Road and waterway authorities need to mow steep banks and verges without putting a person on the slope. They are asking by open tender for a remote-controlled tracked flail mower with a diesel engine. One operator stands on safe ground and drives it by radio through tall grass, bramble and young scrub, with stones and litter hidden underneath. It works in rain, dust and summer heat.

Crews take it out on a light trailer. They refuel from cans and have no mains supply on site. Depots do their own repairs with hand tools, and must be able to buy belts and bearings in ordinary trade sizes for years after delivery. If the radio link fails or anyone presses a stop on the machine, the tracks must hold and the rotor must stop, on any bank.

The maker builds municipal and farm machinery. It has a general fabrication, machining and paint shop, and regular suppliers of castings, forgings, mouldings, springs, gears, heat treatment, hydraulics, electronics and engines.

| Need | Target or limit |
|---|---|
| Yearly volume | 300 machines |
| Cutting width | 1,000 mm |
| Cutting height, set by radio | 30 to 180 mm |
| Banks | up to 45°, driving up, down and across |
| Travel on the level | at least 3.5 km/h |
| Mass, ready to work | 370 kg at most |
| Length × width × height | within 2,100 × 1,350 × 1,000 mm |
| Clearance under the body | at least 90 mm |
| Work between fuel fills | at least 1.5 h |
| Electric traction, if used | 48 V nominal, to suit depot test gear |
| Rotor at rest after a stop | within 6 s |
| Running belts | out of reach of a 12 mm test finger from beside and above |
| Sideways push at the top of the engine's protection | 500 N |

# The design

**1. What a 45° bank asks**

I reckon with 416 kg, my estimate for the finished machine, because the loads must be honest even where the mass limit isn't met. The slope pulls with 416 × 9.81 × sin 45° = 2,890 N. Rolling resistance at 8% of the load on the ground adds 230 N. The tracks must therefore pull 3,120 N, and the ground must give that grip.

**2. Splitting one engine between rotor and tracks**

- Hydrostatic tracks: 3,120 N at 0.75 m/s is 2.3 kW. At about 60% efficiency that takes 3.9 kW from an 8.5 kW engine and nearly halves what the rotor gets on the steepest ground.
- Tracks on batteries alone: 1.5 kW for 1.5 h is 2.25 kWh, or, in 48 V sets of four, twelve lead batteries of 240 Wh and 5.7 kg. That is 68 kg, against 31 kg for four of them with a generator, and they couldn't be recharged on site.
- Chosen: the diesel drives the rotor by belts and also a 1.5 kW generator. Four 12 V, 20 Ah batteries make the 48 V rail and cover the peaks.

The price is endurance on the steepest climbs. The pack holds 0.96 kWh, which lasts less than half an hour at full pull. The controllers must therefore be set to slow down as the rail's voltage falls, until a long climb takes no more than the generator feeds.

**3. Tracks that climb, hold and stay on cut ground**

The tracks are 150 mm wide at 830 mm centres, so they span 980 mm and run inside the 1,000 mm cut. An eight-tooth sprocket at 60 mm pitch has a 76.4 mm pitch radius, so each side needs 3,120 × 0.0764 / 2, just over 119 N m, and turning asks for more. A 1,500 W motor gives 4.77 N m at 3,000 rpm. Through 32:1 at 93% that is 142 N m; 28:1 would give 124, only 4% more than driving straight up needs. At 4,000 rpm the machine does 3.6 km/h. The slope puts 3.5 N m on each motor, and its spring brake holds 6.

The motors peak at 171 N m. Reversing with that would pull the idler back with 2 × 171 / 0.0764 = 4,480 N, so the controllers hold the peak in reverse to 150 N m, which pulls with 3,930 N. The recoil spring is preloaded to 4,200 N (72 N/mm × 58 mm), to keep the track from slackening. That is only 7% more, within a spring's tolerance, so each preload must be measured and set by the nut at the spring's seat. Recoil ends at 20 mm on a nut.

Where wet grass doesn't give the grip, a safety winch must hold the machine. Each side plate of the head carries a 12.7 mm thick eye for it, which takes a 1 t shackle. Hung from there, a sliding machine turns its head uphill; an eye at the tail would turn it head down, the way it tips soonest. A sideways pull of 2,890 N, 34.5 mm above the plate's edge, bends the eye's 55 mm wide neck with 67 MPa.

**4. Lifting the head without changing the belts**

The head pivots on the crankshaft's axis, so the engine belts keep their 469 mm centres. A pivot on the front cross tube would change that distance by about 65 mm over the same 14.5°. The engine is therefore bolted down solid, into 12.7 mm tapped pads.

One 32 mm hydraulic ram lifts the head, on a lever of 299 to 304 mm. Even if the head's estimated 117 kg all sat at the rotor, 723 mm out, it would need 2.8 kN. The relief valve allows 5.6 kN at 70 bar. The whole lift is 77 mm of ram, which takes about 5 s at 0.8 l/min.

The arms hold a 50.8 mm square rear beam with a 4.8 mm wall. Riding on one skid twists it with an estimated 650 N m, which gives 32 MPa.

**5. A rotor that survives stones**

Forty swinging knives hang in 20 back-to-back pairs. Each pair cuts 61 mm at 49 mm spacing, so the strips overlap by 12 mm. Tips run at 144 mm radius and 3,300 rpm, 50 m/s. A knife pulls with about 1.2 kN; losing one puts that force on the bearings as imbalance. The pairs are staggered to leave neither force nor couple.

The drum is 88.9 × 4 mm tube with welded stubs, ground true after welding and then balanced. Both side plates are slotted from below, so the rotor goes in complete.

**6. Stopping the rotor while the engine runs**

The generator must keep charging while the rotor stands, which rules out a centrifugal clutch: it lets go only near idling speed. Instead an electric rod swings a roller onto the slack run of two B-section belts. Its current limit stops it at 620 N, so worn belts get the same tension as new ones. The rod acts 66 mm from the lever's pivot and the belts' push 114 mm from it, so the roller presses with about 360 N and holds some 400 N in the slack run. Carrying 23 N m on a 62.5 mm radius needs a difference of 368 N between the runs, for which about 90 N of slack tension would do.

When the rod lets go, a spring lays a lined shoe on the cross shaft's pulley. 370 N × 0.4 × 67 mm gives 10 N m, and an estimated 0.1 kg m² stops in 3.5 s. Two more belts run down to the rotor. Their roller sits on a clamped arm that is reset at service.

**7. Keeping hands out and electronics dry**

The main belt guard rides with the head, and its tail turns inside a fixed pulley cover. Vents are 11 mm wide or less. Controllers, relay board and pack sit in a rear box with a welded roof, a sealed hatch and a filter fan. The cage over the engine is 31.75 × 2 mm tube.

**Making 300 a year**

- Plates and covers: mostly mild steel S235, laser cut and folded. This volume doesn't pay for press tools. Jaws, spigots and square holes locate some of the main welds.
- Beams and cage: sawn or bent tube, with notched ends where tubes meet.
- Shafts, pins and wheels: turned, mostly C45.
- Pulleys: turned from cast iron bar.
- Sprockets: laser cut from 450 HB wear plate, which needs no hardening.
- Knives: 42CrMo4, cut, bent, hardened and ground.
- Bought: engine, generator, gear motors, tracks, belts, ram, power pack, electrics, and 206, 6204 and 6002 bearings.

**Assembly and service**

1. Weld and coat the hull, head and cage. Weld, grind and balance the rotor.
2. Fit gear motors, sprockets, tensioners, rollers and tracks.
3. Fit the ram, power pack, generator, engine and starter battery.
4. Build up the head, and pin it to the hull and ram.
5. Lay on the engine belts through the 21 mm gap between pulley and arm. Fit the guards.
6. Fit the rear box, then the cage, then the lid.

Looms leave the box through floor grommets and run forward inside the hull through four more. The clutch rod's loom and the ram's hoses have loops for the lift. The box lid comes off by six screws with the cage in place. Three bolts free the side belt guard.

**Check against the brief**

| Target | Verdict |
|---|---|
| 1,000 mm cut | Met: 19 × 49.4 + 61.4 = 1,000 mm |
| 30 to 180 mm height | Met: about 20 to 200 mm |
| 45° up | To be tested: torque is 142 against 119 N m straight up, which leaves 19% for turning; whether the machine then turns, the grip and the engine's oil supply at this tilt are unknown; the engine's maker must state its tilt limit, and if that is under 45°, another sump or engine is needed; the oil-bath air cleaner must give way to a dry one |
| 45° across | To be tested: the mass centre must stay below 490 mm, the half width over the tracks, less what it lies off the middle, with room for bumps, or heavy parts must move down, and the engine must keep its oil pressure |
| 45° down | Missed: estimated to tip onto its skids at about 30° |
| 3.5 km/h | To be tested: 3.6 km/h at light load |
| 370 kg | Missed: estimated 416 kg; the buyer must be asked whether the trailers can carry it and what the longer tracks add, and if not, the excess must come off |
| Overall size | To be checked: 1,867 mm long with the head lowered, 1,204 wide, 906 high, but the longer tracks push the head forward, and only 233 mm are left for that |
| 90 mm clearance | Met: 104 mm under the hull walls |
| 1.5 h per fill | To be tested: about 6 l at an estimated 2.8 l/h |
| 48 V | Met: four 12 V batteries in series |
| Rotor stop in 6 s | Missed: about 4.5 s, still to be tested, but the clutch rod needs the 12 V battery to let go, so it must give way to one that a spring draws back when current fails; that rod's spring, the magnet that holds it against 620 N and the room for both have to be worked out |
| Tracks hold on a stop or lost radio | To be tested on the bank: 45° takes a grip as great as the load on the ground, which wet grass may not give, so the head has eyes for a safety winch |
| Test finger | To be tested round every guard |
| 500 N on the cage | To be tested: 250 N × 533 mm per front leg gives about 100 MPa |
| Hand tools, trade sizes | Belts (B52, B42, BX35) and bearings (206, 6204, 6002) met; a depot belt change is to be tested |
| Grass, bramble and scrub over stones | To be tested before release: the cut, and whether the flap and its curtain stop thrown stones |
| Rain, dust and summer heat | Not shown: the rear box's heat must be worked out against its fan's 50 m³/h, and its sealing tested |
| 300 a year | Not shown: the processes suit it, but the hours per machine must be summed against the shop's capacity |

The downhill limit comes from the layout. The rotor hangs 455 mm ahead of the idlers' axles, which keeps the tracks on cut ground but carries the weight forward. For 45° the mass centre must lie further behind those axles than it stands high, so the tracks must grow forward, at a cost in length and mass. The model below has neither the longer tracks, the clutch rod with a spring nor the dry air cleaner, and can't be released without all three. Until then only trial machines may run. Before they go on banks steeper than 30°, their mass centre must be measured and the dry air cleaner fitted; there they must be roped to the winch by the uphill eye, with the rope kept taut and nobody below, and go across or back down. The operator's instructions must say so, and the tender must declare it.

design.py (build123d, millimetres) builds the pieces and their assembly, and ends with product, the parts list, where each made piece names the folder of its shop programs. Its other words: bodies: what moves as one, the first standing still; joins: how the copies of a body hold; joints: a tree, each at 0 in the pose drawn; stops: copies that meet at the end of a range; loops: pins that close a linkage; couples: gears, screws, belts and cables; followers: pushed along until they touch; springs: their two ends; cables: drawn only; order: each copy with the way it comes from, and how far; show: about six seconds of the product at work; yearly: how many are made in a year; spec: the ratings, loads, sizes and flows of such a product; drives: what moves each axis; tools: tool points with their payload. Part 1 of 5:

FILE: design.py
"""Remote-controlled tracked flail mower: diesel hybrid, 1000 mm cut. x runs from the head to the tail, -y is the machine's left."""
import math
from contextlib import contextmanager

from build123d import *


# ---------------------------------------------------------------- stock
T15, T2, T27, T3, T5, T6, T10, T13 = 1.52, 1.9, 2.66, 3.04, 4.76, 6.35, 9.53, 12.7  # sheet and plate gauges
BEND = {T15: 2, T2: 2, T27: 3, T3: 3.2, T5: 5, T6: 9}  # inside bend radius of each gauge
PITCH = {3: 0.5, 4: 0.7, 5: 0.8, 6: 1, 8: 1.25, 10: 1.5, 12: 1.75}  # ISO coarse threads
CLEAR = {3: 3.4, 4: 4.5, 5: 5.5, 6: 6.6, 8: 9, 10: 11, 12: 13.5}  # ISO 273 clearance holes
HEX = {6: (10, 4, 5.2, 7), 8: (13, 5.3, 6.8, 9.2), 10: (16, 6.4, 8.4, 11.4), 12: (18, 7.5, 10.8, 14.4)}  # across flats; heights of head, nut, lock nut
WASHERS = {"Washer M8": (16, 8.4, 1.6), "Washer M10": (20, 10.5, 2), "Washer M12": (24, 13, 2.5), "Wide washer M6": (18, 6.4, 1.6), "Wide washer M8": (24, 8.4, 2)}
CLINCH = {5: (6.4, 8.7, 2), 6: (8.7, 11, 4)}  # hole, body, height
KEY_W, KEY_H, KEY_L, KEY_SUNK, KEY_HUB = 8, 7, 32, 4, 3.3  # DIN 6885 key and its keyways
FORK_PLAY = 0.4  # what goes into a welded, coated fork is this much shorter, and its bolts draw the fork up
BOX_TUBE, BOX_WALL = 50.8, 2.4  # square tube of the cross tubes and the rear beam; wall of the cross tubes and the front beam

# ---------------------------------------------------------------- axes, as (x, z)
ROTOR = (-15, 226)
SIDE_BELT_SPAN, SIDE_BELT_RISE = 345, 45  # rotor to cross shaft, and its slope
CROSS = (ROTOR[0] + SIDE_BELT_SPAN * math.cos(math.radians(SIDE_BELT_RISE)), ROTOR[1] + SIDE_BELT_SPAN * math.sin(math.radians(SIDE_BELT_RISE)))
CRANK = (690, 385)  # the head lifts about this axis too, so the engine belts keep their length
LIFT_RANGE = (-5, 9.5)  # cuts at 20 to 200 mm
GENERATOR = (961, 315)
FLAP_AXIS, HINGE_Y, HINGE_D = (-261, 333), 460, 16
FLAP_OPEN = 86.7  # it meets the side plates before it is upright, and so falls shut again

# ---------------------------------------------------------------- hull
HULL_Y, FLOOR_Z, TAIL_X = 305, 110, 1365
HULL_IN = HULL_Y - T5
FLOOR = [(292, 172), (330, FLOOR_Z), (TAIL_X, FLOOR_Z), (TAIL_X, 346)]
FENDER_LOW, FENDER_HIGH, FENDER_Y = 297, 347, 440  # undersides, outer edge
FENDER = [(303, FENDER_LOW), (537, FENDER_LOW), (692, FENDER_HIGH), (1400, FENDER_HIGH)]
FENDER_BRACKETS = [(385, FENDER_LOW), (800, FENDER_HIGH), (1300, FENDER_HIGH)]
TUBE_XS, TUBE_Z = (550, 900), 150  # cross tubes
ENGINE_BASE, ENGINE_FEET = 145, 155  # crank height and half the foot spacing of a 192F
RAIL_YS, RAIL_XS, RAIL_W, RAIL_WEB = (-90, 25), (255, 1055), 46, 27  # bolt lines, ends, flange, bolt line to web
RAIL_LOW, RAIL_TOP = TUBE_Z + BOX_TUBE / 2, CRANK[1] - ENGINE_BASE
ENGINE_FOOT_XS, ENGINE_PAD = [CRANK[0] + way * ENGINE_FEET for way in (-1, 1)], (39, 38)  # a tapped pad lies under the flange at each foot
RAIL_GUSSET_XS = [x + way * (ENGINE_PAD[0] + T5) / 2 for x in ENGINE_FOOT_XS for way in (-1, 1)]  # and a gusset stands at each side of it
LOOM_XS, LOOM_YS, LOOM_Z = [x + 12 for x in TUBE_XS], (-30, 262), RAIL_LOW + 30  # grommets that carry the looms
GROMMET_HOLE = 40
BELT_COVER_XS, BELT_COVER_BOLTS = (802, 1095), [(830, 323), (1060, 323)]  # over the generator's belt
BELT_COVER_Y, BELT_COVER_TOP, COVER_WALL_Y, COVER_FOOT_Y = 150, 452, HULL_Y + 1, 335
PULLEY_COVER_XS, PULLEY_COVER_BOLTS = (CRANK[0], 800), [(742, 323), (782, 323)]  # over the engine's pulley and the main guard's tail
PULLEY_COVER_Y, PULLEY_COVER_TOP = 116, 486
GUIDE, GUIDE_BOLTS, GUIDE_W, GUIDE_FOOT = (357, 278), 72, 42, 14  # arm guide: middle (x, y), bolt spacing, width, foot

# ---------------------------------------------------------------- tracks
TRACK_Y, TRACK_W, TRACK_LINKS, TRACK_PITCH = 415, 150, 35, 60
TREAD_H, CARCASS_T, HORN_H = 15, 12, 16
ROLLER_D, IDLER_D, TEETH = 86, 166, 8
ROLLERS = [(x, TREAD_H + CARCASS_T + ROLLER_D / 2) for x in (634, 887, 1140)]
IDLER = (439.5, TREAD_H + CARCASS_T + IDLER_D / 2)
SPROCKET = (1182, 228)
SPROCKET_ROOT = TEETH * TRACK_PITCH / (2 * math.pi) - CARCASS_T / 2
FRAME_W = 126  # over the two track plates
FRAME_IN = FRAME_W - 2 * T5
RECOIL, SLOT_END, SLOT_W, SLIDE_D = 20, 479, 14.5, 14  # the idler's travel, which ends before the plates' noses meet the track; its slot and the bush in it
BRIDGE_XS, BRIDGE_TOP = (797, 1020), 186
YOKE_IN, YOKE_X, YOKE_H, ROD_Z, ROD_L = 98, 550, 44, 142, 550
YOKE_GUIDE_XS, YOKE_GUIDE_Z = (485, 570), 176  # the spring pushes above the idler's axis; this plate keeps the yoke from rising
SPRING = dict(wire=11, outer=66, active_coils=12, free_length=270, fitted_length=212)  # 4200 N; reversing at 150 N m, the controllers' limit, pulls the idler back with 3930
ROLLER_W, IDLER_W, WHEEL_BEARING = 90, 44, (20, 47, 14)  # bearing 6204
GEARBOX_T, GEARBOX_BOLTS, NOSE_D, MOTOR_OFFSET, MOTOR_D, MOTOR_L = 60, 74, 70, 56, 126, 155
MOTOR_PLATE = (170, 230, 45)  # doubles the hull wall under the reducer: width, height, corners
HUB_Y, HUB_L, HUB_PILOT, HUB_BOLTS, HUB_FLANGE_T = 376, 52, 48, 76, 16  # sprocket hub
HUB_FLANGE = TRACK_Y - T13 / 2 - HUB_Y
BRIDGE_BOLTS = (28, 52)  # behind the sprocket's axis
STUB_SHAFT, SPROCKET_SHAFT, SPROCKET_KEY_L = 25, 30, 45  # shafts of engine and generator; shaft and key of the reducers

# ---------------------------------------------------------------- head
HEAD_Y = 519
HEAD_IN = HEAD_Y - T5
HOOD_Z, BEAM_X, BEAM_TOP = 418, 178, 340
LIP_W, LIP_H = 38.1, 25.4  # front beam
LIP = (FLAP_AXIS[0] + HINGE_D / 2 + LIP_W / 2, 327)
HOOD = [(BEAM_X, 170), (BEAM_X, 318), (80, HOOD_Z), (-83, HOOD_Z), (LIP[0] + LIP_W / 2, 334.5)]
BEAM = (BEAM_X + BOX_TUBE / 2, BEAM_TOP - BOX_TUBE / 2)
BEAM_WALL = 4.8  # the rear beam is twisted between the arms whenever the head rides on one skid
SHAFT_SLOT = 46
SKID_BOLTS = [(-168, 262), (-88, 148), (102, 146)]
SKID_CENTRE, SKID_R, SKID_W, SKID_ARC = (-10, 313), 250, 76, (-76, 37)
PUSH_BOLTS = [(-70, 431), (28, 431)]
SPARE_HOLE = (-187, 286)
WINCH_EYE = (-150, 440)  # takes the pin of a 1 t shackle
BEAM_LUG, BEAM_LUG_SIZE = (212, 24), (40, 66)  # stands on the rear beam: place (x, y), width and height
COMB_Z, COMB_X, COMB_W, COMB_TIP, COMB_PITCH, COMB_TEETH = 675, -343, 24, -403, 165, 5
STRIP_Y, STRIP_TOP = 430, 440
STRIP_BOLTS = [(x, y) for x in (-71, 68) for y in (-400, 0, 400)]
ARM_IN, ARM_OUT, ARM_TOP, ARM_END = 217, 255, 370, 32
ARM_JAW, ARM_JAW_PLAY = 15, 0.4  # each cheek's jaw under the rear beam: its depth, and the room to slide it on
ARM_BOSS, ARM_BUSH, ARM_PIN, PIN_SPIGOT, PIN_BOLTS = 38.1, 25, 20, 30, 47
RAM_Y, EAR_REACH, RAM_EYE, RAM_CLOSED, RAM_STROKE = 100, 28, 20, 263, 80  # the stroke ends 0.3 degrees past each end of the lift
EAR_HOLE = 16.6  # the ram's pin passes through two welded, coated ears
RAM_FOOT = (TUBE_XS[0] - BOX_TUBE / 2 - EAR_REACH, TUBE_Z)
RAM_HEAD = (BEAM_X + BOX_TUBE + EAR_REACH, BEAM[1])
FLAP_X, FLAP_Y, FLAP_TOP = (-355, FLAP_AXIS[0] - HINGE_D / 2), 553, 345
CURTAIN, CURTAIN_ROD, CURTAIN_PLATES, CURTAIN_PITCH, CURTAIN_DROP = (-332, 322), 9.525, 11, 100, 78

# ---------------------------------------------------------------- rotor
CUT_W = 1000
STAGGER = (0, 180, 90, 270, 0, 180, 270, 90, 180, 270, 0, 90, 180, 0, 90, 270, 0, 180, 90, 270)  # of the knife pairs; it leaves neither a force nor a couple
STATIONS = len(STAGGER)
DRUM_D, DRUM_WALL, DRUM_Y, END_DISC_D = 88.9, 4, 494, 97
STUB_D, STUB_Y, JOURNAL = 38.1, 395, 30
DISC_D, DISC_BORE, DISC_SPIGOT, INNER_DISC_Y, INNER_DISC_T = DRUM_D - 2 * DRUM_WALL - 0.2, STUB_D + 0.1, 4, 400, 12
PLUG_WELDS, PLUG_WELD_D = 4, 10  # through the tube into each inner disc
GRINDING_STOCK = 0.3  # a side, on the stubs; they are ground true to the drum once the rotor is welded and straightened
WEIGHT_D, WEIGHT_ARC = 110, 100  # balance weights, 3 kg mm each
FLAIL_R, FLAIL_BUSH, FLAIL_BUSH_L = 68, 16, 10.4
LUG_GAP = FLAIL_BUSH_L + FORK_PLAY
KNIFE_W, KNIFE_SHANK, KNIFE_BLADE, KNIFE_SPLAY, KNIFE_BEND, KNIFE_EDGE, KNIFE_LAND = 32, 38, 36, 40, 12, 35, 0.4
KNIFE_SPREAD = KNIFE_BEND + T5 - KNIFE_BEND * math.cos(math.radians(KNIFE_SPLAY)) + KNIFE_BLADE * math.sin(math.radians(KNIFE_SPLAY))
STATION_PITCH = (CUT_W - 2 * KNIFE_SPREAD) / (STATIONS - 1)

# ---------------------------------------------------------------- belt drives
UCF_SIDE, UCF_BOLTS, UCF_FLANGE, UCF_RING = 108, 83, 14, (2.1, 40.2)  # UCF206: flange, bolt spacing, its thickness, ends of the inner ring
SHAFT_D, SHAFT_TUBE = 28.575, 50.8  # cross shaft of 1 1/8 inch ground shafting, h7, as its set-screw bearings ask at full speed
BELT_DATUM, BELT_H, BELT_TOP, BELT_FLANK = 14, 11, 4.2, 17  # section B: pitch width, height, top over the pitch line, half the 34 degree groove of ISO 4183 up to 190 mm
BELT_W = BELT_DATUM + 2 * BELT_TOP * math.tan(math.radians(BELT_FLANK))
GROOVE_PITCH, GROOVE_EDGE, GROOVE_DEPTH = 19, 12.5, 15  # ISO 4183
PULLEY_D, GENERATOR_PULLEY_D = 125, 112  # pitch diameters
PULLEY_W, PULLEY_RIM = 2 * GROOVE_EDGE + GROOVE_PITCH, PULLEY_D / 2 + BELT_TOP
PULLEY_RECESS = (40, 12)  # takes the engine's end washer and bolt, so that 21 mm are free for the belts between pulley and arm
SHAFT_FLOAT = 1  # the cross shaft stands out of its pulleys, so its end bolts don't load the bearings
SET_SCREW_ANGLES, SET_SCREW_THREAD = (0, 120), 30  # these lock a shaft pulley, the first on its key; radius at which their threads begin
SIDE_Y = HEAD_Y + UCF_RING[1]  # inner face of the side pulleys
MAIN_Y = ARM_IN - UCF_RING[1] - PULLEY_W  # left face of the engine belts' pulleys
JOCKEY_D, JOCKEY_FLANGE, JOCKEY_HOLES = 150, (160, 3), (25, 104, 10)  # it runs on the belts' backs, and so is larger than their pulleys
JOCKEY_BEARING, JOCKEY_COLLAR, JOCKEY_COLLAR_D = (15, 32, 9), 8, 20  # bearing 6002
SIDE_PIVOT = (191, 369)
SIDE_JOCKEY, SIDE_CLAMP, SIDE_SWING = (150, 283), (76, 373), 20  # swung from end to end, the arm takes up 53 mm of belt
SIDE_ARM_Y = SIDE_Y - JOCKEY_COLLAR - T6
CLUTCH_JOCKEY = (530, 351)  # let down, it gives the engine belts 34 mm of slack
LEVER_AXIS, LEVER_PIN, CLUTCH_ANCHOR, CLUTCH_CLOSED, CLUTCH_PIN = (405, 345), (430, 282), (237, 258), 155, 10
LEVER_Y = MAIN_Y + PULLEY_W + JOCKEY_COLLAR
LEVER_BOSS_D, LEVER_BORE, LEVER_BOSS_L, LEVER_PLAY = 28.575, 20, 29, 0.5
KEEPER_D, KEEPER_GAP, KEEPER_L = 15.875, 4, 88  # pins that hold the slack belts in their grooves
KEEPER_ANGLES = [(CRANK, 80), (CRANK, -12), (CRANK, -105), (CROSS, -110)]
BRAKE_AT, BRAKE_REACH, BRAKE_LIFT = 14, 42, 6  # the lining lies so far below level on the cross shaft's pulley; on to its pivot; degrees it lifts
LINING_L, LINING_T, SHOE_TOE = 40, 5, 24
BRAKE_BOSS_D, BRAKE_BORE, BRAKE_PLAY = 22.225, 16, 0.5
BRAKE_TAIL = (14, -240, 30, 8)  # the edge that lies on the clutch roller's stud: slope, ends, end radius
BRAKE_Y = LEVER_Y - JOCKEY_COLLAR / 2  # middle of the brake arm
SPRING_POSTS, POST_D, POST_NECK = [(425, 420), (315, 345)], 9.525, (6.5, 6)  # on the brake arm and on the cheek
BRAKE_WIRE = 2.5
BRAKE_SPRING = dict(wire=BRAKE_WIRE, outer=20, active_coils=22, free_length=89, fitted_length=round(math.dist(*SPRING_POSTS) + POST_NECK[0] + BRAKE_WIRE, 1))  # 130 N with the brake on
SIDE_GUARD = [(125, 604), (-112, 235), (-62, 138), (215, 184), (285, 250), (335, 440), (315, 550)]  # it bulges round the jockey
SIDE_GUARD_Y, SIDE_PILLARS = 622, [(87, 479), (275, 398), (80, 203)]
MAIN_GUARD = [(176, 394), (385, 394), (430, 330), (640, 330), (662, 410), (738, 410), (738, 465), (700, 476), (330, 552), (212, 552), (150, 512), (150, 425)]  # its tail turns inside the pulley cover
MAIN_GUARD_Y, MAIN_GUARD_NOSE, MAIN_PILLAR_AT = 123, 310, (480, 464)
VENT_W, TOP_VENTS, TOP_VENT_Y = 11, range(25, 170, 34), 18  # no finger passes; along its sloping top, and in from its face
CAP_D, CAP_H, CAP_BOLTS = 126, 20, 110

# ---------------------------------------------------------------- cage; points of the right side
CAGE_D, CAGE_WALL, CAGE_BEND, COPE_D, COPE_BACK = 31.75, 2, 64, 32, 8
HOOP = [Vector(341, 387, FENDER_LOW + T3), Vector(341, 387, 412), Vector(470, 160, 824), Vector(918, 256, 894), Vector(1345, 351, 440), Vector(1345, 351, FENDER_HIGH + T3)]
CAGE_BAR_XS, STRUT_X = (526, 866), 1012
SIDE_RAIL_Z, SIDE_RAIL_KINK = (452, 560), (715, 456)
PANEL_GAP, PANEL_LEAN, PANEL_BOLT_XS = 16, 25, (470, 790, 960)
PANEL_CREASE = [(328, 470), (713, 472), (1150, 556)]
VISOR_TOP, VISOR_H, VISOR_BOLT_ZS = Vector(272, 165, 746), 88, (735, 655)
REAR_BAR = [Vector(1360, -468, 410), Vector(1427, -390, 410), Vector(1427, 390, 410), Vector(1360, 468, 410)]
REAR_STAY_Z, REAR_STAY_W = 368, 28  # where a stay leaves the rear leg

# ---------------------------------------------------------------- electrics and hydraulics
BOX_X, BOX_Y, BOX_TOP, BOX_RIDGE, BOX_TAIL = 1100, 295, 599, 1185, 455
BOX_SEAMS, BOX_SCREW = (462, 441), (1308, 376)  # heights at which floor and roof meet, in front and behind; earthing screw in the left side
BOX_FLOOR = FENDER_HIGH + T3
BOX_BOLTS = [(x, y) for x in (1150, 1335) for y in (-278, 278)]
LID_Y, LID_LIP = 277, 435  # the lid is narrower than the box, so that it lifts out between the cage's legs
HATCH_X, HATCH_END, HATCH_Y = 1123, 195, 244  # the opening under it: front edge, end down the slope, half width
SEAL_W, SEAL_T, LID_POST = 12, 5.5, (7.1, 5, 6)  # the lid's posts let the seal be squeezed by a quarter
LID_GAP = LID_POST[2] - T2
LID_SCREW_Y, LID_SCREW_X, LID_SCREWS_DOWN = 266, 1120, (40, 195)
BATTERY = (77, 181, 167)  # 12 V 20 Ah
PACK_X, STRAP_FOOT, BATTERY_PLAY = 1202, 14, 3  # middle of the 48 V pack; strap's leg to its bolt; room at each side of a battery
STOP_H, BATTERY_PAD = 22, (18, 40, 4)  # the stops round the batteries; foam pads, squeezed by a quarter, take up the room
GROMMETS = [(1305, -222), (1305, 222)]
KEY_SWITCHES = [(1134, 426), (1192, 430)]
STOP_BUTTON, AERIAL = (140, -215), (1160, -135)  # down the lid's slope and across; on the lid's top
BOARD, BOARD_SIZE, BOARD_HOLES, BOARD_GAP = (240, 475), (160, 90, 1.6), (150, 80), 8  # middle (y, z) on the front wall
PLUG_ROW, PLUGS = -34, {"clutch": -58, "pump": -39, "engine": -22, "beacon": -8, "fan": 2, "contactor": 15, "receiver": 29, "stop": 41, "keys": 53, "supply": 65}  # on the board
CONTROLLERS, CONTROLLER_SIZE, CONTROLLER_HOLES = [(-100, 400), (100, 400)], (170, 76, 40), 140  # (y, z) on the rear wall
RECEIVER, RECEIVER_SIZE, RECEIVER_HOLES = (70, 530), (80, 46, 22), 56  # (y, z) on the front wall
CONTACTOR, CONTACTOR_SIZE, CONTACTOR_HOLES = (1215, 243), (90, 44, 56), 60  # on the floor
REGULATOR, REGULATOR_SIZE, REGULATOR_HOLES = (1200, -240), (130, 46, 34), 100  # on the floor
SENSOR, SENSOR_SIZE, SENSOR_HOLES = (1303, 0), (70, 30, 22), 46  # on the floor
FAN, FAN_SIZE, FAN_HOLES, FAN_D, FAN_LEAD = (1195, 455), (112, 96, 36), 96, 76, (-40, 36)  # (x, z) outside the right wall
OUTLET_XS, OUTLET_YS, OUTLET_W = (1305, 1345), range(-168, 169, 24), 6  # the fan's air leaves through the floor, under the controllers
TRAY_X, TRAY_Y, TRAY_TOP = (253, 403), (-151, 40), 345  # starter battery's tray
COVER = [(TRAY_X[0], 312), (TRAY_X[0], 414), (277, 436), (TRAY_X[1] + 1, 436), (TRAY_X[1] + 1, 312)]  # inside of its cover
COVER_SCREW_X, COVER_SCREW_Y, COVER_SCREW_Z = 384, -95, 330
TRAY_MID = (sum(TRAY_X) / 2, sum(TRAY_Y) / 2)
TRAY_BOLTS = 100
TRAY_BOLT_XS = [TRAY_MID[0] + way * TRAY_BOLTS / 2 for way in (-1, 1)]
FUSE_BLOCK, FUSE_BLOCK_SIZE, FUSE_BLOCK_HOLES = (TRAY_MID[0], 280), (124, 36, 22), 100  # (x, z) on the tray's right wall
POWER_PACK, POWER_PACK_BOLTS = (466, -177), 50
GENERATOR_FEET, GENERATOR_FOOT = 76, 10
BEACON = (-60, -10, 360)  # from the crankshaft

BASE = (Align.CENTER, Align.CENTER, Align.MIN)


# ================================================================ features that many pieces share
def rounded(corners, radii, closed=False):
    """Lines through the corners, with an arc at each that has a radius."""
    spans, edges = [], []
    for i, (p, r) in enumerate(zip(corners, radii)):
        if r:
            a, b = (corners[i - 1] - p).normalized(), (corners[(i + 1) % len(corners)] - p).normalized()
            half = math.radians(a.get_angle(b)) / 2
            spans.append((p + a * (r / math.tan(half)), p + (a + b).normalized() * (r / math.sin(half) - r), p + b * (r / math.tan(half))))
        else:
            spans.append((p, None, p))
    for (start, middle, end), following in zip(spans, spans[1:] + [spans[0] if closed else None]):
        if middle is not None:
            edges.append(Edge.make_three_point_arc(start, middle, end))
        if following and (following[0] - end).length > 1e-6:
            edges.append(Edge.make_line(end, following[0]))
    return Wire(edges)


def outline(*points):
    """A flat face from corners (x, y) or (x, y, radius)."""
    if sum(a[0] * b[1] - a[1] * b[0] for a, b in zip(points, points[1:] + points[:1])) < 0:
        points = points[::-1]
    return Face(rounded([Vector(*p[:2]) for p in points], [p[2] if len(p) > 2 else 0 for p in points], True))


def left_of(a, b):
    return Vector(a[1] - b[1], b[0] - a[0]).normalized()


def mitre(before, corner, after, first, second):
    """Where two sides meet once they are moved to their left by first and second."""
    m, n = left_of(before, corner), left_of(corner, after)
    turn = m.X * n.Y - m.Y * n.X
    return (corner[0] + (first * n.Y - second * m.Y) / turn, corner[1] + (second * m.X - first * n.X) / turn)


def folded(points, t, radius=None):
    """Section of a folded sheet: one face runs through the points, the metal lies on their left."""
    radius = radius or BEND[t]
    near, far = [points[0]], [tuple(Vector(*points[0]) + left_of(*points[:2]) * t)[:2]]
    for a, p, b in zip(points, points[1:], points[2:]):
        outside = left_of(a, p).dot(Vector(*b) - Vector(*p)) > 0
        near.append((*p, radius + t * outside))
        far.append((*mitre(a, p, b, t, t), radius + t * (not outside)))
    return outline(*near, points[-1], tuple(Vector(*points[-1]) + left_of(*points[-2:]) * t)[:2], *far[::-1])


def prism(plane, face, depth, both=False, mode=Mode.ADD):
    extrude(plane * face, amount=depth, dir=plane.z_dir, both=both, mode=mode)


def punch(d, *points):
    with Locations(*points):
        Circle(d / 2, mode=Mode.SUBTRACT)


def slot(a, b, width):
    with Locations(Location(((a[0] + b[0]) / 2, (a[1] + b[1]) / 2), slope(a, b))):
        SlotCenterToCenter(math.dist(a, b), width, mode=Mode.SUBTRACT)


def pierce(plane, d, *points, reach=8):
    with Locations(*[plane.location * Pos(*p) for p in points]):
        Cylinder(d / 2, 2 * reach, mode=Mode.SUBTRACT)


def tap(at, size, depth):
    """A blind thread that runs along at's z, with its tapping hole 3 pitches deeper."""
    core, deep = (size - PITCH[size]) / 2, depth + 3 * PITCH[size]
    with Locations(at):
        Cylinder(size / 2, depth, align=BASE, mode=Mode.SUBTRACT)
        Cylinder(core, deep, align=BASE, mode=Mode.SUBTRACT)
        with Locations((0, 0, deep)):
            Cone(core, 0, core * 0.6, align=BASE, mode=Mode.SUBTRACT)


def flange(plane, t, a, b, angle, wall, radius=None):
    """Folds a wall up from the edge a-b of the sheet that lies on plane; it grows to the left of a-b. Gives the wall's plane: x along a-b."""
    radius = radius or BEND[t]
    start, end = plane.from_local_coords(a), plane.from_local_coords(b)
    along, up = (end - start).normalized(), plane.z_dir
    axis = Axis(start + up * (radius + t), along)
    edge = Face(Wire.make_polygon([start, end, end + up * t, start + up * t]))
    add(Solid.revolve(edge, angle, axis))
    normal = up * math.cos(math.radians(angle)) + along.cross(up) * math.sin(math.radians(angle))
    turned = Plane(axis.position - normal * (radius + t), along, normal)
    prism(turned, outline(*wall), t)
    return turned


def pan(plane, t, corners, heights):
    """A sheet whose sides are folded up square; corners run anticlockwise round its outside, each side has its height or 0."""
    back, count = BEND[t] + t, len(corners)
    inset = [mitre(corners[i - 1], corners[i], corners[(i + 1) % count], back * bool(heights[i - 1]), back * bool(heights[i])) for i in range(count)]
    prism(plane, outline(*inset), t)
    for i, height in enumerate(heights):
        if height:
            a, b = Vector(*inset[(i + 1) % count]), Vector(*inset[i])
            way, length, rise = (b - a).normalized(), (b - a).length - t, height - back
            wide = []  # beyond the bend each wall reaches on to its neighbour
            for other in ((i + 1) % count, i - 1):
                turn = left_of(corners[other], corners[(other + 1) % count]).get_angle(left_of(corners[i], corners[(i + 1) % count]))
                wide.append(t / 2 + (BEND[t] * math.tan(math.radians(turn / 2)) - 0.3 if heights[other] else 0))
            wall = [(0, 0), (length, 0), (length + wide[1], back), (length + wide[1], rise), (-wide[0], rise), (-wide[0], back)]
            flange(plane, t, a + way * (t / 2), b - way * (t / 2), 90, wall)


def stepped(steps, inside=False, edge=0.5):
    """(radius, z) along turned steps (diameter, length) from z = 0, with every outside corner chamfered."""
    points, z, way = [], 0, -1 if inside else 1
    for i, (d, length) in enumerate(steps):
        low, high = i == 0 or way * (d - steps[i - 1][0]) > 0, i == len(steps) - 1 or way * (d - steps[i + 1][0]) > 0
        points += [(d / 2 - way * edge, z), (d / 2, z + edge)] if low else [(d / 2, z)]
        z += length
        points += [(d / 2, z - edge), (d / 2 - way * edge, z)] if high else [(d / 2, z)]
    return points


def round_piece(outside, bore=(), low_tap=None, high_tap=None, edge=0.5):
    """Sizes of a turned piece: steps outside and inside, and a thread (size, depth) in either end."""
    return dict(outside=stepped(outside, edge=edge), bore=stepped(bore, True, edge), low_tap=low_tap, high_tap=high_tap)


def turn(sizes):
    length = sizes["outside"][-1][1]
    revolve(Plane.XZ * outline(*sizes["outside"], *(sizes["bore"][::-1] or [(0, length), (0, 0)])), Axis.Z)
    if sizes["low_tap"]:
        tap(Location(), *sizes["low_tap"])
    if sizes["high_tap"]:
        tap(aim((0, 0, length), (0, 0, -1)), *sizes["high_tap"])


def turned(sizes):
    with BuildPart() as piece:
        turn(sizes)
    return piece.part


def shaft_keyway(d, z, length=KEY_L):
    prism(Plane(key_seat(d, z)), Face(key_shape(length)), KEY_H, mode=Mode.SUBTRACT)


def key_seat(d, z):
    return aim((d / 2 - KEY_SUNK, 0, z), (1, 0, 0), (0, 0, 1))


def key_shape(length):
    return rounded([Vector(x * length / 2, y * KEY_W / 2) for x, y in ((-1, -1), (1, -1), (1, 1), (-1, 1))], [KEY_W / 2] * 4, True)


def hub_keyway(d, length):
    Box(d / 2 + KEY_HUB, KEY_W, length, align=(Align.MIN, Align.CENTER, Align.MIN), mode=Mode.SUBTRACT)


def box_tube(w, h, length, wall=BOX_WALL):
    """Rectangular tube along y."""
    with BuildPart() as tube:
        with BuildSketch(Plane.XZ):
            RectangleRounded(w, h, 2 * wall)
            RectangleRounded(w - 2 * wall, h - 2 * wall, wall, mode=Mode.SUBTRACT)
        extrude(amount=length / 2, both=True)
    return tube.part


def aim(point, way, x_dir=None):
    """A place whose z runs this way."""
    return Plane(origin=Vector(*point), x_dir=x_dir, z_dir=Vector(*way)).location


def at_y(point, y):
    return Vector(point[0], y, point[1])


def slope(a, b):
    return math.degrees(math.atan2(b[1] - a[1], b[0] - a[0]))


def square(centre, side):
    return [(centre[0] + x * side / 2, centre[1] + y * side / 2) for x in (-1, 1) for y in (-1, 1)]


def ring(centre, d, count, start=0):
    return [(centre[0] + d / 2 * math.cos(a), centre[1] + d / 2 * math.sin(a)) for a in (math.radians(start + 360 * i / count) for i in range(count))]


def mirrored(piece):
    with BuildPart() as other:
        add(piece)
        mirror(about=Plane.XZ, mode=Mode.REPLACE)
    return other.part


def wrap(wheels):
    """The line of a belt, anticlockwise round wheels ((x, y), radius); a wheel that bears on its back has a negative radius."""
    runs, edges = [], []
    for (a, ra), (b, rb) in zip(wheels, wheels[1:] + wheels[:1]):
        angle = math.radians(slope(a, b)) - math.asin((rb - ra) / math.dist(a, b))
        out = Vector(math.sin(angle), -math.cos(angle))
        runs.append((Vector(*a) + out * ra, Vector(*b) + out * rb))
    for before, run in zip(runs[-1:] + runs, runs):
        edges += [Edge.make_tangent_arc(before[1], before[1] - before[0], run[0]), Edge.make_line(*run)]
    return edges


# ================================================================ hull
def make_hull_floor():
    with BuildPart() as floor:
        prism(Plane.XZ, folded(FLOOR, T27), HULL_IN, both=True)
        pierce(Plane.XY.offset(FLOOR_Z), CLEAR[8], *[(POWER_PACK[0] + way * POWER_PACK_BOLTS / 2, POWER_PACK[1]) for way in (-1, 1)])
        pierce(Plane.XY.offset(FLOOR_Z), 30, (CRANK[0], 0), (SPROCKET[0], 0))  # oil and water drain through these
    return floor.part


def make_hull_wall():
    with BuildPart() as wall:
        with BuildSketch(Plane.XZ):
            add(outline((285, 172, 20), (326, FLOOR_Z - 6, 10), (TAIL_X + 6, FLOOR_Z - 6, 5), (TAIL_X + 6, FENDER_HIGH), (748, FENDER_HIGH), (728, 427, 25), (655, 427, 25), (533, FENDER_LOW), (FENDER[0][0], FENDER_LOW)))
            with Locations(*[(x, TUBE_Z) for x in TUBE_XS]):
                RectangleRounded(BOX_TUBE + 0.4, BOX_TUBE + 0.4, 2 * BOX_WALL, mode=Mode.SUBTRACT)
            punch(NOSE_D + 0.6, SPROCKET)
            punch(CLEAR[10], *square(SPROCKET, GEARBOX_BOLTS))
            punch(PIN_SPIGOT + 0.6, CRANK)
            punch(CLEAR[8], *ring(CRANK, PIN_BOLTS, 3, 90))
        extrude(amount=T5 / 2, both=True)
    return wall.part


def make_motor_plate():
    with BuildPart() as plate:
        with BuildSketch(Plane.XZ):
            Rectangle(*MOTOR_PLATE[:2])
            chamfer(vertices(), MOTOR_PLATE[2])
            punch(NOSE_D + 1.5, (0, 0))
            punch(CLEAR[10], *square((0, 0), GEARBOX_BOLTS))
        extrude(amount=T6 / 2, both=True)
    return plate.part


def make_pivot_cheek():
    with BuildPart() as cheek:
        with BuildSketch(Plane.XZ):
            add(outline((-75, -150, 8), (50, -150, 8), (50, -38, 20), (31, 35, 20), (-31, 35, 20), (-75, -14, 20)))
            punch(PIN_SPIGOT + 0.4, (0, 0))
            punch(8, *ring((0, 0), PIN_BOLTS, 3, 90))  # tapped M8
        extrude(amount=T10 / 2, both=True)
    return cheek.part


def make_cross_tube():
    return box_tube(BOX_TUBE, BOX_TUBE, 2 * TRACK_Y - FRAME_W)


def make_engine_rail():
    with BuildPart() as rail:
        edge = RAIL_WEB - RAIL_W
        prism(Plane.YZ.offset(RAIL_XS[0]), folded([(edge, RAIL_LOW), (RAIL_WEB, RAIL_LOW), (RAIL_WEB, RAIL_TOP), (edge, RAIL_TOP)], T3), RAIL_XS[1] - RAIL_XS[0])
        top = Plane.XY.offset(RAIL_TOP + 1)
        pierce(top, CLEAR[10], *[(x, 0) for x in ENGINE_FOOT_XS])
        pierce(top, CLEAR[8], *[(x, 0) for x in TRAY_BOLT_XS])
        with BuildSketch(top):
            with Locations(*[(GENERATOR[0] + way * GENERATOR_FEET, 0) for way in (-1, 1)]):
                SlotCenterToCenter(20, CLEAR[8])  # the generator slides in these to tighten its belt
        extrude(amount=-8, mode=Mode.SUBTRACT)
    return rail.part


def make_rail_gusset():
    with BuildPart() as gusset:
        with BuildSketch(Plane.YZ):
            edge, web, low, top, snipe = RAIL_WEB - RAIL_W, RAIL_WEB - T3, RAIL_LOW + T3 + 0.3, RAIL_TOP - T3, 4
            add(outline((edge, low), (web - snipe, low), (web, low + snipe), (web, top - snipe), (web - snipe, top), (edge, top)))
        extrude(amount=T5 / 2, both=True)
    return gusset.part


def make_engine_pad():
    with BuildPart() as pad:
        with BuildSketch():
            Rectangle(*ENGINE_PAD)
            punch(10, (0, 0))  # tapped M10
        extrude(amount=T13)
    return pad.part


def plain_fender():
    with BuildPart() as fender:
        prism(Plane.XZ, folded(FENDER, T3), -FENDER_Y - 10)
        front, tail, notch = FENDER[0][0], FENDER[-1][0], HULL_Y + 0.2
        plan = outline((front, 262), (412, 262, 5), (412, HULL_IN), (528, HULL_IN), (528, notch), (752, notch), (752, HULL_IN), (BOX_X, HULL_IN), (BOX_X, 266, 5), (tail, 266), (tail, 391), (1333, 403), (1254, FENDER_Y, 20),
                       (530, FENDER_Y), (438, 417), (438, 444, 6), (388, 440, 6), (386, 420), (345, 419, 10), (front, 400))
        prism(Plane.XY, plan, 2 * FENDER_HIGH, mode=Mode.INTERSECT)
        low, high = Plane.XY.offset(FENDER_LOW), Plane.XY.offset(FENDER_HIGH)
        pierce(low, CLEAR[10], tuple(HOOP[0])[:2], *[(GUIDE[0] + way * GUIDE_BOLTS / 2, GUIDE[1]) for way in (-1, 1)])
        pierce(high, CLEAR[10], tuple(HOOP[-1])[:2])
        pierce(high, CLINCH[6][0], *[p for p in BOX_BOLTS if p[1] > 0])
    return fender.part


def make_right_fender():
    with BuildPart() as fender:
        add(plain_fender())
        pierce(Plane.XY.offset(FENDER_HIGH), CLINCH[6][0], *BELT_COVER_BOLTS, *PULLEY_COVER_BOLTS)
    return fender.part


def make_left_fender():
    return mirrored(plain_fender())


def cover_section(inner, low, top, t):
    """A cover that stands on the right fender and hangs down again inside the belts."""
    return folded([(inner, low), (inner, top), (COVER_WALL_Y, top), (COVER_WALL_Y, BOX_FLOOR), (COVER_FOOT_Y, BOX_FLOOR)], t)


def make_belt_cover():
    with BuildPart() as cover:
        prism(Plane.YZ.offset(BELT_COVER_XS[0]), cover_section(BELT_COVER_Y, GENERATOR[1] + 25, BELT_COVER_TOP, T27), BELT_COVER_XS[1] - BELT_COVER_XS[0])
        pierce(Plane.XY.offset(BOX_FLOOR), CLEAR[6] + 0.6, *BELT_COVER_BOLTS)
    return cover.part


def make_pulley_cover():
    with BuildPart() as cover:
        back, low = BEND[T2] + T2, 345
        front, rear = PULLEY_COVER_XS[0] + back, PULLEY_COVER_XS[1] - back
        prism(Plane.YZ.offset(front), cover_section(PULLEY_COVER_Y, low, PULLEY_COVER_TOP, T2), rear - front)
        for y, reach, rise, radius, depth in ((PULLEY_COVER_Y - 5, 60, 60, 55, 10), (HULL_Y - 5, 36, 36, 20, 40)):  # round the engine's boss and the pivot pin's flange
            prism(Plane.XZ.offset(-y), outline((CRANK[0], low - 1), (CRANK[0] + reach, low - 1), (CRANK[0] + reach, CRANK[1] + rise, radius), (CRANK[0], CRANK[1] + rise)), -depth, mode=Mode.SUBTRACT)
        top, inner, outer = Plane((0, 0, PULLEY_COVER_TOP + T2), (1, 0, 0), (0, 0, -1)), PULLEY_COVER_Y + back, COVER_WALL_Y - back
        beside_arm, over_arm = outer - ARM_IN - 13, PULLEY_COVER_TOP - CRANK[1] - ARM_END - 13
        flange(top, T2, (front, -outer), (front, beside_arm - outer), 90, [(0, 0), (beside_arm, 0), (beside_arm, over_arm, 3), (0, over_arm, 3)])
        leg, over_belt, deep = BELT_COVER_Y - inner, PULLEY_COVER_TOP - BELT_COVER_TOP - BEND[T2], PULLEY_COVER_TOP - low - BEND[T2]
        flange(top, T2, (rear, -inner), (rear, -outer), 90, [(0, 0), (outer - inner, 0), (outer - inner, over_belt), (leg, over_belt, 3), (leg, deep, 3), (0, deep, 3)])
        pierce(Plane.XY.offset(BOX_FLOOR), CLEAR[6] + 0.6, *PULLEY_COVER_BOLTS, reach=3)
    return cover.part


def make_loom_bracket():
    with BuildPart() as bracket:
        with BuildSketch():
            half = LOOM_Z - RAIL_LOW
            add(outline((-half, -half), (half, -half), (half, half, 15), (-half, half, 15)))
            punch(GROMMET_HOLE, (0, 0))
        extrude(amount=T2)
    return bracket.part


def make_fender_bracket():
    with BuildPart() as bracket:
        with BuildSketch(Plane.YZ):
            add(outline((0, 0), (0, -42), (10, -42, 4), (100, -8, 3), (100, 0)))
        extrude(amount=T5 / 2, both=True)
    return bracket.part


def make_ram_ear():
    with BuildPart() as ear:
        with BuildSketch(Plane.XZ):
            add(outline((-EAR_REACH, -20), (18, -17, 16), (18, 17, 16), (-EAR_REACH, 20)))
            punch(EAR_HOLE, (0, 0))
        extrude(amount=T6 / 2, both=True)
    return ear.part


GUIDE_SECTION = [(-50, 0), (50, 0), (50, GUIDE_FOOT, 3), (19, GUIDE_FOOT, 7), (19, 46, 18), (-19, 46, 18), (-19, GUIDE_FOOT, 7), (-50, GUIDE_FOOT, 3)]


def make_arm_guide():
    with BuildPart() as guide:
        with BuildSketch(Plane.XZ):
            add(outline(*GUIDE_SECTION))
        extrude(amount=GUIDE_W / 2, both=True)
        pierce(Plane.XY, CLEAR[10], (-GUIDE_BOLTS / 2, 0), (GUIDE_BOLTS / 2, 0), reach=GUIDE_FOOT)
    return guide.part


# ================================================================ track units
def make_track_plate():
    with BuildPart() as plate:
        with BuildSketch(Plane.XZ):
            add(outline((393, 48, 24), (1156, 44, 15), (1202, 150, 15), (1165, 172, 15), (1015, 181), (470, 184, 60), (393, 168, 26)))
            slot((380, IDLER[1]), (SLOT_END, IDLER[1]), SLOT_W)
            punch(CLEAR[12], *ROLLERS)
        extrude(amount=T5 / 2, both=True)
    return plate.part


def make_track_bridge():
    with BuildPart() as bridge:
        (front, rear), low = BRIDGE_XS, ROD_Z - SPRING["outer"] / 2 - 2
        prism(Plane.XZ, folded([(rear, low), (rear, BRIDGE_TOP), (front, BRIDGE_TOP), (front, low)], T5, 7), FRAME_IN / 2, both=True)
        for x in BRIDGE_XS:
            pierce(Plane.YZ.offset(x), CLEAR[12], (0, ROD_Z))
    return bridge.part


def make_yoke_cheek():
    with BuildPart() as cheek:
        with BuildSketch(Plane.XZ):
            reach, low, top = YOKE_X - IDLER[0], ROD_Z - YOKE_H / 2 - IDLER[1], YOKE_GUIDE_Z - 0.6 - IDLER[1]
            add(outline((-18, -18, 16), (30, -18, 20), (reach - 30, low, 20), (reach, low), (reach, top, 3), (reach - 66, top, 20), (-18, 12, 16)))
            punch(CLEAR[10], (0, 0))
        extrude(amount=T5 / 2, both=True)
    return cheek.part


def make_yoke_plate():
    with BuildPart() as plate:
        with BuildSketch():
            Rectangle(YOKE_IN, YOKE_H)
            punch(CLEAR[12], (0, 0))
        extrude(amount=T13)
    return plate.part


def make_yoke_guide():
    with BuildPart() as guide:
        with BuildSketch():
            (front, rear), half = YOKE_GUIDE_XS, FRAME_IN / 2
            add(outline((front, -half), (rear, -half), (rear, half), (front, half)))
            slot((front - 30, 0), (rear - 48, 0), 52)  # for the idler's rim and the track's horns
        extrude(amount=T5)
    return guide.part


def wheel_bore(width):
    return [(WHEEL_BEARING[1] - 0.02, WHEEL_BEARING[2]), (41, width - 2 * WHEEL_BEARING[2]), (WHEEL_BEARING[1] - 0.02, WHEEL_BEARING[2])]  # N7 seats


def axle(length, width, bolt):
    middle = width - 2 * WHEEL_BEARING[2]
    seat = (WHEEL_BEARING[0] + 0.01, (length - middle) / 2)  # k6
    return round_piece([seat, (25.4, middle), seat], low_tap=(bolt, 22), high_tap=(bolt, 22))


ROLLER = round_piece([(ROLLER_D, 19), (52, ROLLER_W - 38), (ROLLER_D, 19)], wheel_bore(ROLLER_W))
IDLER_WHEEL = round_piece([(62, 12), (IDLER_D, IDLER_W - 24), (62, 12)], wheel_bore(IDLER_W))
IDLER_HOLES = (25, 112, 8)  # diameter, circle, count
ROLLER_AXLE_L, IDLER_AXLE_L = FRAME_IN - FORK_PLAY, YOKE_IN - FORK_PLAY
ROLLER_AXLE, IDLER_AXLE = axle(ROLLER_AXLE_L, ROLLER_W, 12), axle(IDLER_AXLE_L, IDLER_W, 10)
ROLLER_SPACER, IDLER_SPACER = (round_piece([(27, length)], [(20.5, length)]) for length in ((ROLLER_AXLE_L - ROLLER_W) / 2, (IDLER_AXLE_L - IDLER_W) / 2))
SLIDE_L = (FRAME_W - YOKE_IN) / 2 - T5 + 0.5
SLIDE_BUSH = round_piece([(24, 3), (SLIDE_D, SLIDE_L)], [(10.5, SLIDE_L + 3)], edge=0.3)
SPRING_SEAT = round_piece([(SPRING["outer"], 6), (SPRING["outer"] - 2 * SPRING["wire"] - 1, 10)], [(12.5, 16)])
SPROCKET_HUB = round_piece([(HUB_PILOT, HUB_FLANGE - HUB_FLANGE_T), (96, HUB_FLANGE_T), (HUB_PILOT, HUB_L - HUB_FLANGE)], [(SPROCKET_SHAFT + 0.02, HUB_L)])


def make_roller():
    return turned(ROLLER)


def make_idler():
    with BuildPart() as idler:
        turn(IDLER_WHEEL)
        pierce(Plane.XY, IDLER_HOLES[0], *ring((0, 0), *IDLER_HOLES[1:]), reach=IDLER_W)
    return idler.part


def make_roller_axle():
    return turned(ROLLER_AXLE)


def make_idler_axle():
    return turned(IDLER_AXLE)


def make_roller_spacer():
    return turned(ROLLER_SPACER)


def make_idler_spacer():
    return turned(IDLER_SPACER)


def make_slide_bush():
    return turned(SLIDE_BUSH)


def make_spring_seat():
    return turned(SPRING_SEAT)


def make_spring(sizes):
    with BuildPart() as spring:
        with BuildSketch():
            Circle(sizes["outer"] / 2)
            Circle(sizes["outer"] / 2 - sizes["wire"], mode=Mode.SUBTRACT)
        extrude(amount=sizes["fitted_length"])
    return spring.part


def make_sprocket_hub():
    with BuildPart() as hub:
        turn(SPROCKET_HUB)
        hub_keyway(SPROCKET_SHAFT, HUB_L)
        pierce(Plane.XY, 8, *ring((0, 0), HUB_BOLTS, 4, 45), reach=HUB_L)  # tapped M8
    return hub.part


def make_sprocket():
    with BuildPart() as sprocket:
        with BuildSketch():
            Circle(SPROCKET_ROOT - 0.1)
            with PolarLocations(0, TEETH):
                add(outline((SPROCKET_ROOT - 6, -14), (SPROCKET_ROOT + 15, -7, 4), (SPROCKET_ROOT + 15, 7, 4), (SPROCKET_ROOT - 6, 14)))
            punch(HUB_PILOT + 0.4, (0, 0))
            punch(CLEAR[8], *ring((0, 0), HUB_BOLTS, 4, 45))
        extrude(amount=T13)
    return sprocket.part


def make_end_washer():
    with BuildPart() as washer:
        with BuildSketch():
            Circle(19)
            punch(CLEAR[10], (0, 0))
        extrude(amount=T5)
    return washer.part


def make_motor_bridge():
    with BuildPart() as bridge:
        half = HULL_IN - GEARBOX_T
        prism(Plane.YZ.offset(BRIDGE_BOLTS[0] - 14), folded([(half, -16), (half, 40), (-half, 40), (-half, -16)], T3), BRIDGE_BOLTS[1] - BRIDGE_BOLTS[0] + 28)
        pierce(Plane.XZ, CLEAR[8], *[(x, 0) for x in BRIDGE_BOLTS], reach=half + 1)
    return bridge.part


def track_line(out):
    """The track's line, so far outside its wheels."""
    return wrap([(SPROCKET, SPROCKET_ROOT + out), (IDLER, IDLER_D / 2 + out), (ROLLERS[-1], ROLLER_D / 2 + out)])


TOOTH_ANGLE = slope(SPROCKET, tuple(track_line(0)[0].position_at(0)))  # a tooth stands where the track meets the sprocket


def make_track():
    line, links = track_line(CARCASS_T / 2), []
    pitch = sum(e.length for e in line) / TRACK_LINKS
    for k in range(2 * TRACK_LINKS):
        along, edges = k * pitch / 2, iter(line)
        while along > (edge := next(edges)).length:
            along -= edge.length
        links.append(Plane.XZ.location * Plane(edge.position_at(along / edge.length), edge.tangent_at(along / edge.length), (0, 0, 1)).location)
    windows, cores, half, deep = links[::2], links[1::2], TRACK_W / 2, CARCASS_T / 2 + TREAD_H + 2
    with BuildPart() as track:
        prism(Plane.XZ, Face(Wire(track_line(CARCASS_T))), half, both=True)
        bars = []  # staggered, slanting tread blocks; each link's x runs along the track, -y out of it, z across
        for places, way in ((cores, 1), (windows, -1)):
            for corners in ([(-20, 44), (2, 44), (14, half), (-10, half)], [(-4, -13), (18, -13), (2, -47), (-20, -47)]):
                block = Solid.extrude(Plane.XZ.offset(2) * outline(*[(x, way * z) for x, z in corners]), (0, -deep, 0))
                bars += [block.moved(p) for p in places]
        add(bars)
        prism(Plane.XZ, Face(Wire(track_line(CARCASS_T + TREAD_H))), half + 1, both=True, mode=Mode.INTERSECT)
        prism(Plane.XZ, Face(Wire(track_line(0))), half + 1, both=True, mode=Mode.SUBTRACT)
        top = CARCASS_T / 2 + HORN_H
        horn = Solid.extrude(outline((-12, 2), (12, 2), (6, top), (-6, top)), (0, 0, 12))  # guide horns on the steel cores
        add([horn.moved(p * Pos(0, 0, z)) for p in cores for z in (-23, 11)])
        with Locations(*windows):
            Box(30, 2 * CARCASS_T, 18, mode=Mode.SUBTRACT)  # the sprocket's teeth enter here
    return track.part


# ================================================================ head
def plate_front():
    """What the two side plates share: from the rear of the skid, round the rotor's slot and the nose, to the top."""
    x, z, half = *ROTOR, SHAFT_SLOT / 2
    return [(192, 178, 15), (124, 122), (88, 112), (x + half, 78, 3), (x + half, z + half, half), (x - half, z + half, half), (x - half, 88, 6), (-80, 89, 20), (-124, 150), (-190, 246), (-196, 264, 4), (-220, 262, 12), (-256, 310, 10), (-256, 340, 5), (-86, 445, 15)]


def plate_holes():
    punch(CLEAR[10], *square(ROTOR, UCF_BOLTS), *SKID_BOLTS)
    punch(CLEAR[8], *PUSH_BOLTS, SPARE_HOLE)


def make_left_plate():
    with BuildPart() as plate:
        with BuildSketch(Plane.XZ):
            add(outline(*plate_front(), (140, 439, 50), (196, 388, 10), (253, 384, 8), (254, 314, 8), (235, 302, 3), (235, 274, 5), (195, 276, 3)))
            plate_holes()
        extrude(amount=T5 / 2, both=True)
    return plate.part


def make_right_plate():
    with BuildPart() as plate:
        with BuildSketch(Plane.XZ):
            add(outline(*plate_front(), (58, 442, 4), (66, 497, 12), (162, 499, 8), (166, 538, 12), (292, 533, 20), (292, 400, 30), (235, 274, 5), (195, 276, 3)))
            plate_holes()
            punch(CLEAR[10], *square(CROSS, UCF_BOLTS))
            punch(SHAFT_SLOT - 6, CROSS)
            punch(CLEAR[8], *SIDE_PILLARS, SIDE_PIVOT, SIDE_CLAMP)
        extrude(amount=T5 / 2, both=True)
    return plate.part


def make_winch_eye():
    """Its foot lies over the end of the front beam."""
    with BuildPart() as eye:
        with BuildSketch(Plane.XZ):
            add(outline((-238, 318, 8), (-160, 318, 8), (-122, 400, 20), (-126, 462, 20), (-174, 462, 20), (-178, 400, 20), (-238, 345, 8)))
            punch(CLEAR[12], WINCH_EYE)
        extrude(amount=T13 / 2, both=True)
    return eye.part


def make_hood():
    with BuildPart() as hood:
        prism(Plane.XZ, folded(HOOD, T27), HEAD_IN, both=True)
        pierce(Plane.XY.offset(HOOD_Z), CLEAR[6], *STRIP_BOLTS)
    return hood.part


def make_front_beam():
    return box_tube(LIP_W, LIP_H, 2 * HEAD_IN)


def make_rear_beam():
    return box_tube(BOX_TUBE, BOX_TUBE, 2 * HEAD_IN, BEAM_WALL)

def make_beam_lug():
    with BuildPart() as lug:
        with BuildSketch(Plane.YZ):
            half, height = BEAM_LUG_SIZE[0] / 2, BEAM_LUG_SIZE[1]
            add(outline((-half + 4, 0), (half - 4, 0), (half, height, 6), (-half, height, 6)))
            punch(CLEAR[8], (0, height - 14))
        extrude(amount=T5 / 2, both=True)
    return lug.part


ARM_SLOPE = (CRANK[1] + ARM_END - ARM_TOP) / (CRANK[0] - BEAM_X)
ARM_NOSE = 28


def arm_outline(*top):
    """An arm's cheek: it holds the rear beam on three sides and reaches back round the pivot."""
    front, back, under, corner = BEAM_X + 2, BEAM_X + BOX_TUBE, BEAM_TOP - BOX_TUBE - ARM_JAW_PLAY, 1.5 * BEAM_WALL
    jaw = [(back, under - ARM_JAW, 30), (front, under - ARM_JAW, 10), (front, under), (back, under, corner), (back, BEAM_TOP, corner)]
    add(outline((BEAM_X, BEAM_TOP), *top, (300, 298, 50), *jaw))
    punch(ARM_BOSS + 0.4, CRANK)


def make_arm_cheek():
    with BuildPart() as cheek:
        with BuildSketch(Plane.XZ):
            tail = CRANK[0] + ARM_END + 3
            arm_outline((BEAM_X, ARM_TOP, ARM_NOSE), (tail, ARM_TOP + ARM_SLOPE * (tail - BEAM_X), ARM_END - 1), (tail, CRANK[1] - ARM_END + 4, ARM_END - 1))
        extrude(amount=T5 / 2, both=True)
    return cheek.part


def make_bearing_cheek():
    """It is also the outer wall of the engine belts' guard."""
    with BuildPart() as cheek:
        with BuildSketch(Plane.XZ):
            arm_outline((BEAM_X, 395, 20), (168, 412, 20), (168, 500, 20), (172, 524, 14), (325, 546, 15), (718, 471, 30), (781, 425, 50), (781, 345, 50), (715, 292, 50), (655, 296, 15), (625, 343, 20))
            punch(CLEAR[10], *square(CROSS, UCF_BOLTS), LEVER_AXIS)
            punch(SHAFT_SLOT - 6, CROSS)
            punch(CLEAR[8], MAIN_PILLAR_AT, BRAKE_PIVOT, *KEEPERS)
            punch(POST_D + 0.2, SPRING_POSTS[1])
        extrude(amount=T5 / 2, both=True)
    return cheek.part


def make_arm_strap():
    with BuildPart() as strap:
        end = CRANK[0] - 45
        prism(Plane.XZ, folded([(end, ARM_TOP + ARM_SLOPE * (end - BEAM_X)), (BEAM_X, ARM_TOP), (BEAM_X, BEAM_TOP)], T27, ARM_NOSE - T27), (ARM_OUT - ARM_IN) / 2 - T5, both=True)
    return strap.part


ARM_W = ARM_OUT - ARM_IN
PIVOT_BOSS = round_piece([(ARM_BOSS, ARM_W)], [(ARM_BUSH, ARM_W)])
PIVOT_BUSH = round_piece([(34, 3), (ARM_BUSH + 0.05, ARM_W - 1)], [(ARM_PIN + 0.1, ARM_W + 2)])
PIVOT_PIN = round_piece([(62, 8), (PIN_SPIGOT, HULL_Y - ARM_OUT - 3.5), (ARM_PIN - 0.05, ARM_W + 2)], edge=1)
RAM_FORK = RAM_EYE + 1 + 2 * T6
RAM_PIN = round_piece([(25, 4), (15.9, RAM_FORK + 0.5)], high_tap=(8, 18))


def make_pivot_boss():
    return turned(PIVOT_BOSS)


def make_pivot_bush():
    return turned(PIVOT_BUSH)


def make_pivot_pin():
    with BuildPart() as pin:
        turn(PIVOT_PIN)
        pierce(Plane.XY, CLEAR[8], *ring((0, 0), PIN_BOLTS, 3))
    return pin.part


def make_ram_pin():
    return turned(RAM_PIN)


def make_shaft_tube():
    with BuildPart() as tube:
        with BuildSketch():
            Circle(SHAFT_TUBE / 2)
            Circle(SHAFT_TUBE / 2 - 3, mode=Mode.SUBTRACT)
        extrude(amount=HEAD_IN - ARM_IN - T5)
    return tube.part


def make_top_strip():
    with BuildPart() as strip:
        prism(Plane.XZ, folded([(-80, HOOD_Z), (-60, HOOD_Z), (-42, STRIP_TOP - T15), (46, STRIP_TOP - T15), (57, HOOD_Z), (77, HOOD_Z)], T15), STRIP_Y, both=True)
        pierce(Plane.XY.offset(HOOD_Z), CLEAR[6], *STRIP_BOLTS, reach=3)
    return strip.part


def make_skid():
    with BuildPart() as skid:
        edge = Plane.YZ * outline((-SKID_W / 2, -SKID_R), (SKID_W / 2, -SKID_R), (SKID_W / 2, T5 - SKID_R), (-SKID_W / 2, T5 - SKID_R))
        revolve(edge, Axis.Y, SKID_ARC[1] - SKID_ARC[0])
    return skid.part


def make_skid_web():
    with BuildPart() as web:
        with BuildSketch(Plane.XZ):
            add(outline((-265, 205), (-226, 206), (-172, 232, 8), (-110, 140, 20), (-112, 50), (122, 50), (122, 168, 10), (-100, 168, 20), (-146, 284, 15), (-216, 300, 15), (-265, 300)))
            with Locations(SKID_CENTRE):
                Circle(SKID_R - T5, mode=Mode.INTERSECT)
            punch(CLEAR[10], *SKID_BOLTS)
        extrude(amount=T5 / 2, both=True)
    return web.part


def make_push_arm():
    with BuildPart() as arm:
        with BuildSketch(Plane.XZ):
            with BuildLine():
                ThreePointArc((-398, 690), (-250, 657), (-145, 602))
                ThreePointArc((-145, 602), (-40, 526), (46, 436))
                Polyline((46, 436), (42, HOOD_Z + 1.5), (-80, HOOD_Z + 1.5), (-90, 446))
                ThreePointArc((-90, 446), (-228, 581), (-400, 652))
                Line((-400, 652), (-398, 690))
            make_face()
            fillet(vertices().sort_by(Axis.X)[:2], 8)
            for window in ([(-304, 656, 5), (-243, 637, 5), (-240, 610, 5), (-303, 636, 5)], [(-220, 624, 6), (-138, 580, 6), (-158, 549, 6), (-228, 600, 6)], [(-115, 569, 8), (-47, 518, 8), (-91, 471, 8), (-147, 535, 8)]):
                add(outline(*window), mode=Mode.SUBTRACT)
            punch(CLEAR[8], *PUSH_BOLTS)
        extrude(amount=T6 / 2, both=True)
    return arm.part


def make_comb():
    with BuildPart() as comb:
        end, back, root = HEAD_IN - T6, COMB_X + COMB_W, 378
        teeth = [p for k in range(COMB_TEETH) for y in [(k - (COMB_TEETH - 1) / 2) * COMB_PITCH] for p in ((COMB_X, y - 23, 6), (COMB_TIP, y - 6, 5), (COMB_TIP, y + 6, 5), (COMB_X, y + 23, 6))]
        top = Plane((0, 0, COMB_Z), (1, 0, 0), (0, 0, -1))
        prism(top, outline((COMB_X, -end), *teeth, (COMB_X, end), (back, end), (back, -end)), T6)
        brace = [(0, 0), (44, 0), (44, 22), (end - root, 64), (end - root, 82), (0, 22)]  # stays to the arms, folded down
        flange(top, T6, (back, -root), (back, -root - 44), 19, brace)
        flange(top, T6, (back, root + 44), (back, root), 19, [(44 - x, y) for x, y in brace])
    return comb.part


def make_flap():
    with BuildPart() as flap:
        pan(Plane((0, 0, FLAP_TOP), (1, 0, 0), (0, 0, -1)), T27, [(FLAP_X[0], -FLAP_Y), (FLAP_X[1], -FLAP_Y), (FLAP_X[1], FLAP_Y), (FLAP_X[0], FLAP_Y)], [44, 34, 44, 34])
        pierce(Plane.XZ, CLEAR[6], CURTAIN, reach=FLAP_Y + 1)
    return flap.part


FLAP_STOP = (HINGE_D, 24)


def make_flap_stop():
    with BuildPart() as stop:
        with BuildSketch():
            RectangleRounded(*FLAP_STOP, 1)
        extrude(amount=T6)
    return stop.part


CURTAIN_ROD_L, CURTAIN_THREAD = 2 * (FLAP_Y - T27), (6, 16)


def make_curtain_rod():
    with BuildPart() as rod:
        Cylinder(CURTAIN_ROD / 2, CURTAIN_ROD_L, align=BASE)
        tap(Location(), *CURTAIN_THREAD)
        tap(aim((0, 0, CURTAIN_ROD_L), (0, 0, -1)), *CURTAIN_THREAD)
    return rod.part
